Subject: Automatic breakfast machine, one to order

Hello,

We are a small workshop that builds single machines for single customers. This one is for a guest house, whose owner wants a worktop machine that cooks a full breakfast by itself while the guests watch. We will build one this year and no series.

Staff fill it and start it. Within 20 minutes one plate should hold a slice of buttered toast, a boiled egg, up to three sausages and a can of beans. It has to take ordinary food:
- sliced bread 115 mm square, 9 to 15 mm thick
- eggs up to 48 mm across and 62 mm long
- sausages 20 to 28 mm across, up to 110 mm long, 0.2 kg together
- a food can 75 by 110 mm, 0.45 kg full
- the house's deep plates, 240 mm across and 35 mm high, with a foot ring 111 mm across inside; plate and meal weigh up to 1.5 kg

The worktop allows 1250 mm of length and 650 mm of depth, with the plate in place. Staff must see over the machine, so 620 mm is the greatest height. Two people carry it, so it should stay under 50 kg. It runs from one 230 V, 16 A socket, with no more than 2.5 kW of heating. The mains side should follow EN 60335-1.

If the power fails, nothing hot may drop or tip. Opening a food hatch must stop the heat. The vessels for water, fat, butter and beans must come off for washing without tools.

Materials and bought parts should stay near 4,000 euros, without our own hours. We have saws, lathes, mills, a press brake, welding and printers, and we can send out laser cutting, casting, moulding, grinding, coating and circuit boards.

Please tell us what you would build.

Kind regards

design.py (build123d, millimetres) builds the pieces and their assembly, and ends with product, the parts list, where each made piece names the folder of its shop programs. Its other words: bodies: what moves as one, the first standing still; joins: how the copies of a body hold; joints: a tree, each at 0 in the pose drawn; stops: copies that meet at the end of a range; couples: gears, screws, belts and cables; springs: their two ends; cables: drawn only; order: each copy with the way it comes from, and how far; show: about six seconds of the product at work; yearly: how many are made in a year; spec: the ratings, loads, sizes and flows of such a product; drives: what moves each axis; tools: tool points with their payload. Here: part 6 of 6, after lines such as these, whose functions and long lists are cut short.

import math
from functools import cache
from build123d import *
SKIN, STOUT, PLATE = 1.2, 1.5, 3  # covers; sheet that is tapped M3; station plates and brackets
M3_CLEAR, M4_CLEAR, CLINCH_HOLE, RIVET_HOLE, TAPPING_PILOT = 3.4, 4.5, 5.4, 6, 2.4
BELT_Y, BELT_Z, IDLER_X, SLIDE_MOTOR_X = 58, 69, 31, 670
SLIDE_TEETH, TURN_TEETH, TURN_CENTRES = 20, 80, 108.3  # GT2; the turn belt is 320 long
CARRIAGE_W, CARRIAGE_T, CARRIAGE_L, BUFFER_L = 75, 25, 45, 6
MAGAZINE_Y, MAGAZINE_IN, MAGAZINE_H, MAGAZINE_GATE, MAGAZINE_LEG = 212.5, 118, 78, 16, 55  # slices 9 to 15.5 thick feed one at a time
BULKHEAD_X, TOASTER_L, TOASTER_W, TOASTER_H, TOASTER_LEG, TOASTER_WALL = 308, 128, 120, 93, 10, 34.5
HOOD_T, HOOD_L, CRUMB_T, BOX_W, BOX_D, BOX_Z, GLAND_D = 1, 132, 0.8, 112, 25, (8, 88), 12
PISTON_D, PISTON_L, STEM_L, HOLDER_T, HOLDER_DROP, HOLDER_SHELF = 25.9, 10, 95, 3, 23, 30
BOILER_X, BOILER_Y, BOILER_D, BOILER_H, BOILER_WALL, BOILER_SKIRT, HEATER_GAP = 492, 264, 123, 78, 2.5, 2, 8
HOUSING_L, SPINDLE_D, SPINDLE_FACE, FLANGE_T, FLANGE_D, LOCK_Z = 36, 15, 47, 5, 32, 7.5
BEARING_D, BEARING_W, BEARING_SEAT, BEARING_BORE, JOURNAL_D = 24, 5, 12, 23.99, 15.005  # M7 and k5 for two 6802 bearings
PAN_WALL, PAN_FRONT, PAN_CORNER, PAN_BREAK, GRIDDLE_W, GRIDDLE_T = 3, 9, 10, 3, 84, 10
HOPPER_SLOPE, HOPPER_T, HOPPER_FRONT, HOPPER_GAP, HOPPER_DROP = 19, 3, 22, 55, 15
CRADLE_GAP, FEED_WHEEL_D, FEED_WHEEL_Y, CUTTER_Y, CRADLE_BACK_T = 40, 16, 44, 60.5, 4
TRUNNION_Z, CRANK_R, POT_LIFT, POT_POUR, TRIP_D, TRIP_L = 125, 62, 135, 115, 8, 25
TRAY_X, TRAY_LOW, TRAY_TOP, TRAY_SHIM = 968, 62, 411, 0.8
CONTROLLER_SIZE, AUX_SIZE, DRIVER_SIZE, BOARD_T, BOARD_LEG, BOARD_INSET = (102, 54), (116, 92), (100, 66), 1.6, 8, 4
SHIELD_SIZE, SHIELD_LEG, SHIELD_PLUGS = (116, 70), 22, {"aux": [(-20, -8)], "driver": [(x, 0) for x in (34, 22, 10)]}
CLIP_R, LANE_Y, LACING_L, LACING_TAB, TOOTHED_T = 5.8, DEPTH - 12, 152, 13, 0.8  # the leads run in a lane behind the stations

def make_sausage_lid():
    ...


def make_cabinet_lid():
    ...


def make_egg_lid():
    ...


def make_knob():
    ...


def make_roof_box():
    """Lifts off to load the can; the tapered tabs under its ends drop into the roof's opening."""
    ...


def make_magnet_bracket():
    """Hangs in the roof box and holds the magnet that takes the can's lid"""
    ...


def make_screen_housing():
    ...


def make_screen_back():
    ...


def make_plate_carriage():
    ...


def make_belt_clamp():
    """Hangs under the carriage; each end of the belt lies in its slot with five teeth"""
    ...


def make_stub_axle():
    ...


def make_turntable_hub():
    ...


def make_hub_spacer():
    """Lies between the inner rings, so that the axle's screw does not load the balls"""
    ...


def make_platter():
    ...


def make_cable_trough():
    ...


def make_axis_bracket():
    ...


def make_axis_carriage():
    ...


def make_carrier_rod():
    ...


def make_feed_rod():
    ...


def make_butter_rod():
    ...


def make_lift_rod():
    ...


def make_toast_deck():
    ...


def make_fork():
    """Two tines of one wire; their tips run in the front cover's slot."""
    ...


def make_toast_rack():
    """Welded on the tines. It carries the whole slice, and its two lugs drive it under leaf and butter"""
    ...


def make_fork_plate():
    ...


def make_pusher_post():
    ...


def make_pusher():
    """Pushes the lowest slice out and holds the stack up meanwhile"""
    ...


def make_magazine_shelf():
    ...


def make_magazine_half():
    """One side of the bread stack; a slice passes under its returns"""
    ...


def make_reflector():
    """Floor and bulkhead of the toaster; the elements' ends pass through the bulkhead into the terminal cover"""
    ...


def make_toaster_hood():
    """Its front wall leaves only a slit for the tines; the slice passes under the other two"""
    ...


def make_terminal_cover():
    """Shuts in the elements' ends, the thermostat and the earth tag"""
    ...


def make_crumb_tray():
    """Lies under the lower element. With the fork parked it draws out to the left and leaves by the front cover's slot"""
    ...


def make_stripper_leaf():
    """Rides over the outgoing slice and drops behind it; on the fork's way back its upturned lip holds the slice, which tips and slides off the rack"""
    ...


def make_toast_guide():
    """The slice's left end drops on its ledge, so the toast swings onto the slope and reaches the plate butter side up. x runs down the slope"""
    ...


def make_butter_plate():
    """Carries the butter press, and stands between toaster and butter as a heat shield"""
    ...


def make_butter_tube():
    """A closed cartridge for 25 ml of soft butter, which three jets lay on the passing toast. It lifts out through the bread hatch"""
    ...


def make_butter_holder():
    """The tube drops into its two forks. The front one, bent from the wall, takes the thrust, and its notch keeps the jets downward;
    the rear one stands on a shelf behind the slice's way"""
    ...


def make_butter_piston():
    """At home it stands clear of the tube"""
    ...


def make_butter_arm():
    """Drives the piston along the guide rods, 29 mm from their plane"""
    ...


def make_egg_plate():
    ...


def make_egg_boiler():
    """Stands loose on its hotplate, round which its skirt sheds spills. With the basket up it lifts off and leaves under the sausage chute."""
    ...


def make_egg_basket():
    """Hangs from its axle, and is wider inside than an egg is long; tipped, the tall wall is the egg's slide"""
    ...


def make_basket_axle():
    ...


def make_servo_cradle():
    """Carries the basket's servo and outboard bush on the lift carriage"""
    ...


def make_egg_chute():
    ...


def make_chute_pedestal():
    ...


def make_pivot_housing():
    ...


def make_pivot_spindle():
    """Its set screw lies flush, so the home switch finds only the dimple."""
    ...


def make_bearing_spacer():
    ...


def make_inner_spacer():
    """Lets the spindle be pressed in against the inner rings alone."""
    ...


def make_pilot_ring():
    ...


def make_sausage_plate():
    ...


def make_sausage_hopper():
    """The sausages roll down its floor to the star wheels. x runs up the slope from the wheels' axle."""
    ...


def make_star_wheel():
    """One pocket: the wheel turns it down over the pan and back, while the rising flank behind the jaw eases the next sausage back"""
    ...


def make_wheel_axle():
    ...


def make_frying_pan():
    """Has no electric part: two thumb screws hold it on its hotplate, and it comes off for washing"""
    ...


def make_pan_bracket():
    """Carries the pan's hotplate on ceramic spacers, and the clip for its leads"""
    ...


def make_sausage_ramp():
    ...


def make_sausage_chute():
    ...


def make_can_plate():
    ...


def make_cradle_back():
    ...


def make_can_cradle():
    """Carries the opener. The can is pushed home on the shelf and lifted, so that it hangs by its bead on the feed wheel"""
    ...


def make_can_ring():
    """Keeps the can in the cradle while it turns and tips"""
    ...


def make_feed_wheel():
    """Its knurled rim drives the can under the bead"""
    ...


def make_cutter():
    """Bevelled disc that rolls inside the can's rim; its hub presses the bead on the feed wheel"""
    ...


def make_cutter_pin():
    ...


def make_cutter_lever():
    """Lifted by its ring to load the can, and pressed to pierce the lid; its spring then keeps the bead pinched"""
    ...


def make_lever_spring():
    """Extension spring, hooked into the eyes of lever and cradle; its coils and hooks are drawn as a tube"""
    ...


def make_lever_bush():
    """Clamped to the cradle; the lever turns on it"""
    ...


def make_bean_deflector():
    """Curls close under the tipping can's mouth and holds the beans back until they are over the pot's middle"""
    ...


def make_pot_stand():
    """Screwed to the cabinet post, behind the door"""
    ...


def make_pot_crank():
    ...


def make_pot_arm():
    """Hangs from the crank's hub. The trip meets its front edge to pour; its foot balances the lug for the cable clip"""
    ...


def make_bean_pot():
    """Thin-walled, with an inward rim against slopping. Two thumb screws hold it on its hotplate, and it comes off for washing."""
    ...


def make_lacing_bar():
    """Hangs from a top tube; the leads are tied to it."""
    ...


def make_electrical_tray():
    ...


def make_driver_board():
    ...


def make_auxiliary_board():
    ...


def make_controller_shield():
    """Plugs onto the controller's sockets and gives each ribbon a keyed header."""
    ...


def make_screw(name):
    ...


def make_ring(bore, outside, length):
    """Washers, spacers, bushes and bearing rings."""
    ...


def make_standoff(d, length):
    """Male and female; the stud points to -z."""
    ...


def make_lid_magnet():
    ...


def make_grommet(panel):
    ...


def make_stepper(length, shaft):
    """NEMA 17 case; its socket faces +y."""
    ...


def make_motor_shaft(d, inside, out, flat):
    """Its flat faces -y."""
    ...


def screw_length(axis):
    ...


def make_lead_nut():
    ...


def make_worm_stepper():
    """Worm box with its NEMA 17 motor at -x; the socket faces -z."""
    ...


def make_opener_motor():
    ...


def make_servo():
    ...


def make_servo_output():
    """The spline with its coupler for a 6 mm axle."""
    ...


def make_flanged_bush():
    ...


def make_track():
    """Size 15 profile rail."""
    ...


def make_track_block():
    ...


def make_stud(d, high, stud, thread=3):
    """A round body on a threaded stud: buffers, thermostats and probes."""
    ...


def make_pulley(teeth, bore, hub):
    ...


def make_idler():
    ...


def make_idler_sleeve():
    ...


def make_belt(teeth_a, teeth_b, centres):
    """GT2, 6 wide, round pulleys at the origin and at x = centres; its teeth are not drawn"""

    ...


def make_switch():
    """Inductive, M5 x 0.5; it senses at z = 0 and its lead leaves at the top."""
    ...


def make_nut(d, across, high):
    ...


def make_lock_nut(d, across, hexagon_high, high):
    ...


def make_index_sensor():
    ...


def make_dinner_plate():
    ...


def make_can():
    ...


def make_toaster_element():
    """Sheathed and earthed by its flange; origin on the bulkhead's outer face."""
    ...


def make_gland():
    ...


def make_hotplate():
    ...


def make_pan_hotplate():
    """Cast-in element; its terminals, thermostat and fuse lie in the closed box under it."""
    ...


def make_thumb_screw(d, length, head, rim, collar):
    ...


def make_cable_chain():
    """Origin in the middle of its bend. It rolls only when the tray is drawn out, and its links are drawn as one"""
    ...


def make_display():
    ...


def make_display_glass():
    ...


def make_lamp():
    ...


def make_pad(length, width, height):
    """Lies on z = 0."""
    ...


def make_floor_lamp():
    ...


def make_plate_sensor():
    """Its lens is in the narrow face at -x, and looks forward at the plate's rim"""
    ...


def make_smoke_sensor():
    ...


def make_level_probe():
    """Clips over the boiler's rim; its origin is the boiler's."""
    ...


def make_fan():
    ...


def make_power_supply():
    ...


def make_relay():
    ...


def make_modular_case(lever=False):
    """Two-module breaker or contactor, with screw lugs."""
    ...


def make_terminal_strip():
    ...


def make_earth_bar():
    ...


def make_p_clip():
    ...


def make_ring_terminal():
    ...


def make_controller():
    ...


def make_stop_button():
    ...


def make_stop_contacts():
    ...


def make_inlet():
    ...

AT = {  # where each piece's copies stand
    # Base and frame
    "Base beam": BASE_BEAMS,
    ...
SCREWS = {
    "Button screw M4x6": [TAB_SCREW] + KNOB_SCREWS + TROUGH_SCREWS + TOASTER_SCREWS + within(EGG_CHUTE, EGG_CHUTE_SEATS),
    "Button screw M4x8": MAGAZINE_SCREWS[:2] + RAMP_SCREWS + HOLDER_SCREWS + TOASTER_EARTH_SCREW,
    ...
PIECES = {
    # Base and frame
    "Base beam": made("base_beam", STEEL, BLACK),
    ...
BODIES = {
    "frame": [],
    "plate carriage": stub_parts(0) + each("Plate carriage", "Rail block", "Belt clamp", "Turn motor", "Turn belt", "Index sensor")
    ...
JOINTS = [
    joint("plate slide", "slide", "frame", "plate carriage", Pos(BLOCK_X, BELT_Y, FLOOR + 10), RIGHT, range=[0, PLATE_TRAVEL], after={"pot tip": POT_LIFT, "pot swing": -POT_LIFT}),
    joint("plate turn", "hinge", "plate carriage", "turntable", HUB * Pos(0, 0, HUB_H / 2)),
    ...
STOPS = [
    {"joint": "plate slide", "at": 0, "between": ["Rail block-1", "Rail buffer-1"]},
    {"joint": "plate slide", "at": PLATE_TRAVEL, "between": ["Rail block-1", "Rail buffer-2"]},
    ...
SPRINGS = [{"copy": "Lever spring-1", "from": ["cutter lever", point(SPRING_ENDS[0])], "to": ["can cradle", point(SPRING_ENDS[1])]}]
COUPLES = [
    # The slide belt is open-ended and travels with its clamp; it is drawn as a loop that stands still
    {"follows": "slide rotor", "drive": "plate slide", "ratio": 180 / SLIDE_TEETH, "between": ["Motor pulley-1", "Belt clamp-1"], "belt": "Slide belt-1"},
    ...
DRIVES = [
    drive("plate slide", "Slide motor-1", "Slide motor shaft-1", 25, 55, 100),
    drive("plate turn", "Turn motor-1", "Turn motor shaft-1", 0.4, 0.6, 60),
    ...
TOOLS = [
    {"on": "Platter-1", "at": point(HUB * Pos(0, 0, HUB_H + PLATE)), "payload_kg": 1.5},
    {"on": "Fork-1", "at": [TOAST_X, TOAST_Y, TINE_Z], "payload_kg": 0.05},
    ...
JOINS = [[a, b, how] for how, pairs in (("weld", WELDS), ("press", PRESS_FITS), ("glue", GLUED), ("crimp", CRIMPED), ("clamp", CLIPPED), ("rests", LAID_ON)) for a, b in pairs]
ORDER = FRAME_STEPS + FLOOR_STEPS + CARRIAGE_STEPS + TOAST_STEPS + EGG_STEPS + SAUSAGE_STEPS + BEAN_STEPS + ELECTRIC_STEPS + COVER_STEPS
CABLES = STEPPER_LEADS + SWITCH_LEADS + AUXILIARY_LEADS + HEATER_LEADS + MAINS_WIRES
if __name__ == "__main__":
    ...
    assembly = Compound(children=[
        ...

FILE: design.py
        *[at * make_sausage_lid() for at in AT["Sausage lid"]],  # Sausage lid
        *[at * make_cabinet_lid() for at in AT["Cabinet lid"]],  # Cabinet lid
        *[at * make_egg_lid() for at in AT["Egg lid"]],  # Egg lid
        *[at * make_knob() for at in AT["Knob"]],  # Knob
        *[at * make_pad(24, 6, 6) for at in AT["Lid switch"]],  # Lid switch
        *[at * make_pad(24, 6, 6) for at in AT["Switch magnet"]],  # Switch magnet
        *[at * make_roof_box() for at in AT["Roof box"]],  # Roof box
        *[at * make_magnet_bracket() for at in AT["Magnet bracket"]],  # Magnet bracket
        *[at * make_lid_magnet() for at in AT["Lid magnet"]],  # Lid magnet
        *[at * make_screen_housing() for at in AT["Screen housing"]],  # Screen housing
        *[at * make_screen_back() for at in AT["Screen back"]],  # Screen back
        *[at * make_display() for at in AT["Display"]],  # Display
        *[at * make_display_glass() for at in AT["Display glass"]],  # Display glass
        *[at * make_track() for at in AT["Rail"]],  # Rail
        *[at * make_track_block() for at in AT["Rail block"]],  # Rail block
        *[at * make_stud(8, 10, 6) for at in AT["Rail buffer"]],  # Rail buffer
        *[at * make_stepper(40, 5) for at in AT["Slide motor"]],  # Slide motor
        *[at * make_motor_shaft(5, 11.9, 21, 0.5) for at in AT["Slide motor shaft"]],  # Slide motor shaft
        *[at * make_stepper(23, 5) for at in AT["Turn motor"]],  # Turn motor
        *[at * make_motor_shaft(5, 11.9, 21, 0.5) for at in AT["Turn motor shaft"]],  # Turn motor shaft
        *[at * make_pulley(SLIDE_TEETH, 5, 16) for at in AT["Motor pulley"]],  # Motor pulley
        *[at * make_pulley(TURN_TEETH, 22, 34) for at in AT["Hub pulley"]],  # Hub pulley
        *[at * make_idler() for at in AT["Idler"]],  # Idler
        *[at * make_idler_sleeve() for at in AT["Idler sleeve"]],  # Idler sleeve
        *[at * make_belt(SLIDE_TEETH, SLIDE_TEETH, SLIDE_MOTOR_X - IDLER_X) for at in AT["Slide belt"]],  # Slide belt
        *[at * make_belt(TURN_TEETH, SLIDE_TEETH, TURN_CENTRES) for at in AT["Turn belt"]],  # Turn belt
        *[at * make_plate_carriage() for at in AT["Plate carriage"]],  # Plate carriage
        *[at * make_belt_clamp() for at in AT["Belt clamp"]],  # Belt clamp
        *[at * make_stub_axle() for at in AT["Stub axle"]],  # Stub axle
        *[at * make_ring(8, 10.6, 5) for at in AT["Hub bearing inner ring"]],  # Hub bearing inner ring
        *[at * make_ring(10.7, 16, 5) for at in AT["Hub bearing outer ring"]],  # Hub bearing outer ring
        *[at * make_hub_spacer() for at in AT["Hub spacer"]],  # Hub spacer
        *[at * make_ring(4.3, 9, 0.8) for at in AT["Axle washer"]],  # Axle washer
        *[at * make_turntable_hub() for at in AT["Turntable hub"]],  # Turntable hub
        *[at * make_platter() for at in AT["Platter"]],  # Platter
        *[at * make_ring(0, 6, 3) for at in AT["Index magnet"]],  # Index magnet
        *[at * make_index_sensor() for at in AT["Index sensor"]],  # Index sensor
        *[at * make_dinner_plate() for at in AT["Dinner plate"]],  # Dinner plate
        *[at * make_plate_sensor() for at in AT["Plate sensor"]],  # Plate sensor
        *[at * make_cable_trough() for at in AT["Cable trough"]],  # Cable trough
        *[at * make_grommet(PLATE + SKIN) for at in AT["Trough grommet"]],  # Trough grommet
        *[at * make_grommet(PLATE) for at in AT["Floor grommet"]],  # Floor grommet
        *[at * make_grommet(SKIN) for at in AT["Grommet"]],  # Grommet
        *[at * make_switch() for at in AT["Home switch"]],  # Home switch
        *[at * make_nut(5, 8, 2.5) for at in AT["Switch nut"]],  # Switch nut
        *[at * make_axis_bracket() for at in AT["Axis bracket"]],  # Axis bracket
        *[at * make_axis_carriage() for at in AT["Axis carriage"]],  # Axis carriage
        *[at * make_ring(8.02, 15, CARRIAGE_L) for at in AT["Ball bush"]],  # Ball bush
        *[at * make_ring(7.7, 14, BUFFER_L) for at in AT["Rod buffer"]],  # Rod buffer
        *[at * make_carrier_rod() for at in AT["Carrier rod"]],  # Carrier rod
        *[at * make_stepper(34, 8) for at in AT["Carrier motor"]],  # Carrier motor
        *[at * make_motor_shaft(8, 11.9, screw_length("Carrier"), 0) for at in AT["Carrier lead screw"]],  # Carrier lead screw
        *[at * make_lead_nut() for at in AT["Carrier nut"]],  # Carrier nut
        *[at * make_feed_rod() for at in AT["Feed rod"]],  # Feed rod
        *[at * make_stepper(34, 8) for at in AT["Feed motor"]],  # Feed motor
        *[at * make_motor_shaft(8, 11.9, screw_length("Feed"), 0) for at in AT["Feed lead screw"]],  # Feed lead screw
        *[at * make_lead_nut() for at in AT["Feed nut"]],  # Feed nut
        *[at * make_butter_rod() for at in AT["Butter rod"]],  # Butter rod
        *[at * make_stepper(34, 8) for at in AT["Butter motor"]],  # Butter motor
        *[at * make_motor_shaft(8, 11.9, screw_length("Butter"), 0) for at in AT["Butter lead screw"]],  # Butter lead screw
        *[at * make_lead_nut() for at in AT["Butter nut"]],  # Butter nut
        *[at * make_lift_rod() for at in AT["Lift rod"]],  # Lift rod
        *[at * make_stepper(34, 8) for at in AT["Lift motor"]],  # Lift motor
        *[at * make_motor_shaft(8, 11.9, screw_length("Lift"), 0) for at in AT["Lift lead screw"]],  # Lift lead screw
        *[at * make_lead_nut() for at in AT["Lift nut"]],  # Lift nut
        *[at * make_toast_deck() for at in AT["Toast deck"]],  # Toast deck
        *[at * make_fork() for at in AT["Fork"]],  # Fork
        *[at * make_fork_plate() for at in AT["Fork plate"]],  # Fork plate
        *[at * make_toast_rack() for at in AT["Toast rack"]],  # Toast rack
        *[at * make_pusher_post() for at in AT["Pusher post"]],  # Pusher post
        *[at * make_pusher() for at in AT["Pusher"]],  # Pusher
        *[at * make_standoff(4, MAGAZINE_LEG) for at in AT["Shelf leg"]],  # Shelf leg
        *[at * make_magazine_shelf() for at in AT["Magazine shelf"]],  # Magazine shelf
        *[at * make_magazine_half() for at in AT["Magazine half"]],  # Magazine half
        *[at * make_standoff(4, TOASTER_LEG) for at in AT["Toaster leg"]],  # Toaster leg
        *[at * make_reflector() for at in AT["Reflector"]],  # Reflector
        *[at * make_toaster_element() for at in AT["Toaster element"]],  # Toaster element
        *[at * make_standoff(3, BOX_D) for at in AT["Cover post"]],  # Cover post
        *[at * make_terminal_cover() for at in AT["Terminal cover"]],  # Terminal cover
        *[at * make_gland() for at in AT["Cable gland"]],  # Cable gland
        *[at * make_nut(GLAND_D, 15, 2.8) for at in AT["Gland nut"]],  # Gland nut
        *[at * make_stud(16, 8, 5) for at in AT["Thermostat"]],  # Thermostat
        *[at * make_stud(7, 8, 5) for at in AT["Probe"]],  # Probe
        *[at * make_nut(3, 5.5, 2.4) for at in AT["Stud nut"]],  # Stud nut
        *[at * make_crumb_tray() for at in AT["Crumb tray"]],  # Crumb tray
        *[at * make_toaster_hood() for at in AT["Toaster hood"]],  # Toaster hood
        *[at * make_stripper_leaf() for at in AT["Stripper leaf"]],  # Stripper leaf
        *[at * make_toast_guide() for at in AT["Toast guide"]],  # Toast guide
        *[at * make_butter_plate() for at in AT["Butter plate"]],  # Butter plate
        *[at * make_butter_holder() for at in AT["Butter holder"]],  # Butter holder
        *[at * make_butter_tube() for at in AT["Butter tube"]],  # Butter tube
        *[at * make_butter_piston() for at in AT["Butter piston"]],  # Butter piston
        *[at * make_standoff(4, STEM_L) for at in AT["Butter stem"]],  # Butter stem
        *[at * make_butter_arm() for at in AT["Butter arm"]],  # Butter arm
        *[at * make_egg_plate() for at in AT["Egg plate"]],  # Egg plate
        *[at * make_ring(3.2, 8, HEATER_GAP) for at in AT["Heater spacer"]],  # Heater spacer
        *[at * make_hotplate() for at in AT["Boiler hotplate"]],  # Boiler hotplate
        *[at * make_egg_boiler() for at in AT["Egg boiler"]],  # Egg boiler
        *[at * make_level_probe() for at in AT["Level probe"]],  # Level probe
        *[at * make_servo() for at in AT["Servo"]],  # Servo
        *[at * make_servo_output() for at in AT["Servo output"]],  # Servo output
        *[at * make_servo_cradle() for at in AT["Servo cradle"]],  # Servo cradle
        *[at * make_flanged_bush() for at in AT["Flanged bush"]],  # Flanged bush
        *[at * make_basket_axle() for at in AT["Basket axle"]],  # Basket axle
        *[at * make_egg_basket() for at in AT["Egg basket"]],  # Egg basket
        *[at * make_egg_chute() for at in AT["Egg chute"]],  # Egg chute
        *[at * make_chute_pedestal() for at in AT["Chute pedestal"]],  # Chute pedestal
        *[at * make_worm_stepper() for at in AT["Worm motor"]],  # Worm motor
        *[at * make_motor_shaft(8, 29.9, 18, 0.5) for at in AT["Worm motor shaft"]],  # Worm motor shaft
        *[at * make_pilot_ring() for at in AT["Pilot ring"]],  # Pilot ring
        *[at * make_pivot_housing() for at in AT["Pivot housing"]],  # Pivot housing
        *[at * make_ring(SPINDLE_D, 17.9, BEARING_W) for at in AT["Pivot bearing inner ring"]],  # Pivot bearing inner ring
        *[at * make_ring(18, BEARING_D, BEARING_W) for at in AT["Pivot bearing outer ring"]],  # Pivot bearing outer ring
        *[at * make_bearing_spacer() for at in AT["Bearing spacer"]],  # Bearing spacer
        *[at * make_inner_spacer() for at in AT["Inner spacer"]],  # Inner spacer
        *[at * make_pivot_spindle() for at in AT["Pivot spindle"]],  # Pivot spindle
        *[at * make_sausage_plate() for at in AT["Sausage plate"]],  # Sausage plate
        *[at * make_ring(M4_CLEAR, 10, HOPPER_GAP) for at in AT["Hopper spacer"]],  # Hopper spacer
        *[at * make_sausage_hopper() for at in AT["Sausage hopper"]],  # Sausage hopper
        *[at * make_star_wheel() for at in AT["Star wheel"]],  # Star wheel
        *[at * make_wheel_axle() for at in AT["Wheel axle"]],  # Wheel axle
        *[at * make_pan_bracket() for at in AT["Pan bracket"]],  # Pan bracket
        *[at * make_ring(4.3, 8, PAN_BREAK) for at in AT["Pan spacer"]],  # Pan spacer

        *[at * make_pan_hotplate() for at in AT["Pan hotplate"]],  # Pan hotplate
        *[at * make_frying_pan() for at in AT["Frying pan"]],  # Frying pan
        *[at * make_thumb_screw(4, 16, 16, 3.5, 6) for at in AT["Pan screw"]],  # Pan screw
        *[at * make_sausage_ramp() for at in AT["Sausage ramp"]],  # Sausage ramp
        *[at * make_sausage_chute() for at in AT["Sausage chute"]],  # Sausage chute
        *[at * make_lock_nut(3, 5.5, 2.4, 4) for at in AT["Lap nut"]],  # Lap nut
        *[at * make_lock_nut(4, 7, 3.2, 5) for at in AT["Lock nut"]],  # Lock nut
        *[at * make_can_plate() for at in AT["Can plate"]],  # Can plate
        *[at * make_cradle_back() for at in AT["Cradle back"]],  # Cradle back
        *[at * make_standoff(4, CRADLE_GAP) for at in AT["Cradle post"]],  # Cradle post
        *[at * make_can_cradle() for at in AT["Can cradle"]],  # Can cradle
        *[at * make_can_ring() for at in AT["Can ring"]],  # Can ring
        *[at * make_opener_motor() for at in AT["Opener motor"]],  # Opener motor
        *[at * make_motor_shaft(8, 29.9, 11, 0.5) for at in AT["Opener motor shaft"]],  # Opener motor shaft
        *[at * make_feed_wheel() for at in AT["Feed wheel"]],  # Feed wheel
        *[at * make_cutter_lever() for at in AT["Cutter lever"]],  # Cutter lever
        *[at * make_cutter_pin() for at in AT["Cutter pin"]],  # Cutter pin
        *[at * make_cutter() for at in AT["Cutter"]],  # Cutter
        *[at * make_ring(6.4, 12, 0.5) for at in AT["Wave washer"]],  # Wave washer
        *[at * make_lever_bush() for at in AT["Lever bush"]],  # Lever bush
        *[at * make_lever_spring() for at in AT["Lever spring"]],  # Lever spring
        *[at * make_ring(0, 5, 6) for at in AT["Stop pin"]],  # Stop pin
        *[at * make_can() for at in AT["Bean can"]],  # Bean can
        *[at * make_bean_deflector() for at in AT["Bean deflector"]],  # Bean deflector
        *[at * make_pot_stand() for at in AT["Pot stand"]],  # Pot stand
        *[at * make_pot_crank() for at in AT["Pot crank"]],  # Pot crank
        *[at * make_ring(M4_CLEAR, TRIP_D, TRIP_L) for at in AT["Trip"]],  # Trip
        *[at * make_pot_arm() for at in AT["Pot arm"]],  # Pot arm
        *[at * make_hotplate() for at in AT["Bean hotplate"]],  # Bean hotplate
        *[at * make_p_clip() for at in AT["Cable clip"]],  # Cable clip
        *[at * make_bean_pot() for at in AT["Bean pot"]],  # Bean pot
        *[at * make_thumb_screw(3, 12, 12, 2.5, 0) for at in AT["Pot screw"]],  # Pot screw
        *[at * make_lacing_bar() for at in AT["Lacing bar"]],  # Lacing bar
        *[at * make_electrical_tray() for at in AT["Electrical tray"]],  # Electrical tray
        *[at * make_ring(4.3, 9, TRAY_SHIM) for at in AT["Tray shim"]],  # Tray shim
        *[at * make_power_supply() for at in AT["Power supply"]],  # Power supply
        *[at * make_modular_case(lever=True) for at in AT["Breaker"]],  # Breaker
        *[at * make_modular_case() for at in AT["Contactor"]],  # Contactor
        *[at * make_modular_case() for at in AT["Heater contactor"]],  # Heater contactor
        *[at * make_relay() for at in AT["Heater relay"]],  # Heater relay
        *[at * make_terminal_strip() for at in AT["Terminal strip"]],  # Terminal strip
        *[at * make_earth_bar() for at in AT["Earth bar"]],  # Earth bar
        *[at * make_ring(0, 4, 10) for at in AT["Earth stud"]],  # Earth stud
        *[at * make_ring_terminal() for at in AT["Earth tag"]],  # Earth tag
        *[at * make_ring(4.3, 8, TOOTHED_T) for at in AT["Toothed washer"]],  # Toothed washer
        *[at * make_standoff(3, BOARD_LEG) for at in AT["Board leg"]],  # Board leg
        *[at * make_controller() for at in AT["Controller"]],  # Controller
        *[at * make_standoff(3, SHIELD_LEG) for at in AT["Shield leg"]],  # Shield leg
        *[at * make_controller_shield() for at in AT["Controller shield"]],  # Controller shield
        *[at * make_auxiliary_board() for at in AT["Auxiliary board"]],  # Auxiliary board
        *[at * make_driver_board() for at in AT["Driver board"]],  # Driver board
        *[at * make_cable_chain() for at in AT["Cable chain"]],  # Cable chain
        *[at * make_lamp() for at in AT["Lamp"]],  # Lamp
        *[at * make_floor_lamp() for at in AT["Floor lamp"]],  # Floor lamp
        *[at * make_smoke_sensor() for at in AT["Smoke sensor"]],  # Smoke sensor
        *[at * make_fan() for at in AT["Fan"]],  # Fan
        *[at * make_nut(4, 7, 3.2) for at in AT["Nut"]],  # Nut
        *[at * make_stop_button() for at in AT["Stop button"]],  # Stop button
        *[at * make_stop_contacts() for at in AT["Stop contacts"]],  # Stop contacts
        *[at * make_inlet() for at in AT["Mains inlet"]],  # Mains inlet
        *[at * make_nut(3, 5.5, 2.4) for at in AT["Inlet nut"]],  # Inlet nut
        *[at * make_screw("ISO7380 M4x6") for at in SCREWS["Button screw M4x6"]],  # Button screw M4x6
        *[at * make_screw("ISO7380 M4x8") for at in SCREWS["Button screw M4x8"]],  # Button screw M4x8
        *[at * make_screw("ISO7380 M4x8") for at in SCREWS["Button screw M4x8, thread lock"]],  # Button screw M4x8, thread lock
        *[at * make_screw("ISO7380 M4x10") for at in SCREWS["Button screw M4x10"]],  # Button screw M4x10
        *[at * make_screw("ISO7380 M4x12") for at in SCREWS["Button screw M4x12"]],  # Button screw M4x12
        *[at * make_screw("ISO7380 M4x30") for at in SCREWS["Button screw M4x30"]],  # Button screw M4x30
        *[at * make_screw("ISO7380 M3x6") for at in SCREWS["Button screw M3x6"]],  # Button screw M3x6
        *[at * make_screw("ISO7380 M3x8") for at in SCREWS["Button screw M3x8"]],  # Button screw M3x8
        *[at * make_screw("ISO4762 M3x5") for at in SCREWS["Screw M3x5, thread lock"]],  # Screw M3x5, thread lock
        *[at * make_screw("ISO4762 M3x6") for at in SCREWS["Screw M3x6, thread lock"]],  # Screw M3x6, thread lock
        *[at * make_screw("ISO4762 M3x8") for at in SCREWS["Screw M3x8, thread lock"]],  # Screw M3x8, thread lock
        *[at * make_screw("ISO4762 M3x8") for at in SCREWS["Screw M3x8"]],  # Screw M3x8
        *[at * make_screw("ISO4762 M3x10") for at in SCREWS["Screw M3x10"]],  # Screw M3x10
        *[at * make_screw("ISO4762 M3x20") for at in SCREWS["Screw M3x20"]],  # Screw M3x20
        *[at * make_screw("ISO4762 M3x50") for at in SCREWS["Screw M3x50, thread lock"]],  # Screw M3x50, thread lock
        *[at * make_screw("ISO4762 M4x6") for at in SCREWS["Screw M4x6"]],  # Screw M4x6
        *[at * make_screw("ISO4762 M4x8") for at in SCREWS["Screw M4x8"]],  # Screw M4x8
        *[at * make_screw("ISO4762 M4x8") for at in SCREWS["Screw M4x8, thread lock"]],  # Screw M4x8, thread lock
        *[at * make_screw("ISO4762 M4x10") for at in SCREWS["Screw M4x10, thread lock"]],  # Screw M4x10, thread lock
        *[at * make_screw("ISO4762 M4x12") for at in SCREWS["Screw M4x12"]],  # Screw M4x12
        *[at * make_screw("ISO4762 M4x12") for at in SCREWS["Screw M4x12, thread lock"]],  # Screw M4x12, thread lock
        *[at * make_screw("ISO4762 M4x14") for at in SCREWS["Screw M4x14"]],  # Screw M4x14
        *[at * make_screw("ISO4762 M4x16") for at in SCREWS["Screw M4x16"]],  # Screw M4x16
        *[at * make_screw("ISO4762 M4x25") for at in SCREWS["Screw M4x25, thread lock"]],  # Screw M4x25, thread lock
        *[at * make_screw("ISO4762 M4x30") for at in SCREWS["Screw M4x30, thread lock"]],  # Screw M4x30, thread lock
        *[at * make_screw("ISO4762 M4x40") for at in SCREWS["Screw M4x40, thread lock"]],  # Screw M4x40, thread lock
        *[at * make_screw("ISO4762 M4x65") for at in SCREWS["Screw M4x65"]],  # Screw M4x65
        *[at * make_screw("ISO10642 M3x6") for at in SCREWS["Countersunk screw M3x6, thread lock"]],  # Countersunk screw M3x6, thread lock
        *[at * make_screw("ISO10642 M3x8") for at in SCREWS["Countersunk screw M3x8, thread lock"]],  # Countersunk screw M3x8, thread lock
        *[at * make_screw("ISO10642 M3x12") for at in SCREWS["Countersunk screw M3x12, thread lock"]],  # Countersunk screw M3x12, thread lock
        *[at * make_screw("ISO10642 M3x16") for at in SCREWS["Countersunk screw M3x16"]],  # Countersunk screw M3x16
        *[at * make_screw("ISO10642 M4x16") for at in SCREWS["Countersunk screw M4x16"]],  # Countersunk screw M4x16
        *[at * make_screw("ISO4026 M3x4") for at in SCREWS["Set screw M3x4, thread lock"]],  # Set screw M3x4, thread lock
        *[at * make_screw("ISO4026 M3x6") for at in SCREWS["Set screw M3x6, thread lock"]],  # Set screw M3x6, thread lock
        *[at * make_screw("ISO4026 M4x4") for at in SCREWS["Set screw M4x4, thread lock"]],  # Set screw M4x4, thread lock
        *[at * make_screw("TAPPING 2.9x6.5") for at in SCREWS["Tapping screw 2.9x6.5"]],  # Tapping screw 2.9x6.5
        *[at * make_screw("TAPPING 2.9x9.5") for at in SCREWS["Tapping screw 2.9x9.5"]],  # Tapping screw 2.9x9.5
        *[at * make_screw("TAPPING 2.9x13") for at in SCREWS["Tapping screw 2.9x13"]],  # Tapping screw 2.9x13
        *[at * make_screw("TAPPING 3.5x13") for at in SCREWS["Tapping screw 3.5x13"]],  # Tapping screw 3.5x13
        *[at * make_screw("TAPPING 4.2x9.5") for at in SCREWS["Tapping screw 4.2x9.5"]],  # Tapping screw 4.2x9.5
    ])

product = {
    "name": "Automatic breakfast machine",
    "yearly": 1,
    "pieces": PIECES,
    "bodies": BODIES,
    "joins": JOINS,
    "joints": JOINTS,
    "stops": STOPS,
    "springs": SPRINGS,
    "couples": COUPLES,
    "drives": DRIVES,
    "tools": TOOLS,
    "cables": CABLES,
    "order": ORDER,
    "show": [
        {"light": True, "seconds": 0.3},
        {"move": {"bread feed": 140, "sausage feed": 100, "can tip": -90}, "seconds": 0.6},
        {"move": {"bread feed": 0, "sausage feed": 0, "opener wheel": 1680, "pan tip": -15}, "seconds": 0.6},
        {"move": {"can tip": 60, "pan tip": 15}, "seconds": 0.6},
        {"move": {"pot tip": POT_LIFT, "pot swing": -POT_LIFT, "can tip": 0, "pan tip": 0, "egg lift": 120}, "seconds": 0.6},
        {"move": {"plate slide": 600}, "seconds": 0.5},
        {"move": {"pot tip": POT_LIFT + POT_POUR}, "seconds": 0.5},
        {"move": {"plate slide": 440, "plate turn": 90, "pan tip": 120}, "seconds": 0.5},
        {"move": {"plate slide": 265, "plate turn": 180, "basket tip": 135, "pan tip": 0, "pot tip": POT_LIFT}, "seconds": 0.6},
        {"move": {"plate slide": 20, "plate turn": 270, "basket tip": 0, "bread carrier": 175, "butter press": 50}, "seconds": 0.7},
        {"move": {"plate slide": 60, "bread carrier": 0}, "seconds": 0.5},
        {"move": {"plate slide": 0, "plate turn": 360, "butter press": 0, "egg lift": 0, "pot tip": 0, "pot swing": 0}, "seconds": 0.6},
    ],
    "spec": {"grams": 38000, "volts": 230, "watts": 2500, "hot": {"Toaster element-1": 600, "Toaster element-2": 600, "Pan hotplate-1": 220, "Boiler hotplate-1": 110, "Bean hotplate-1": 100}},
}
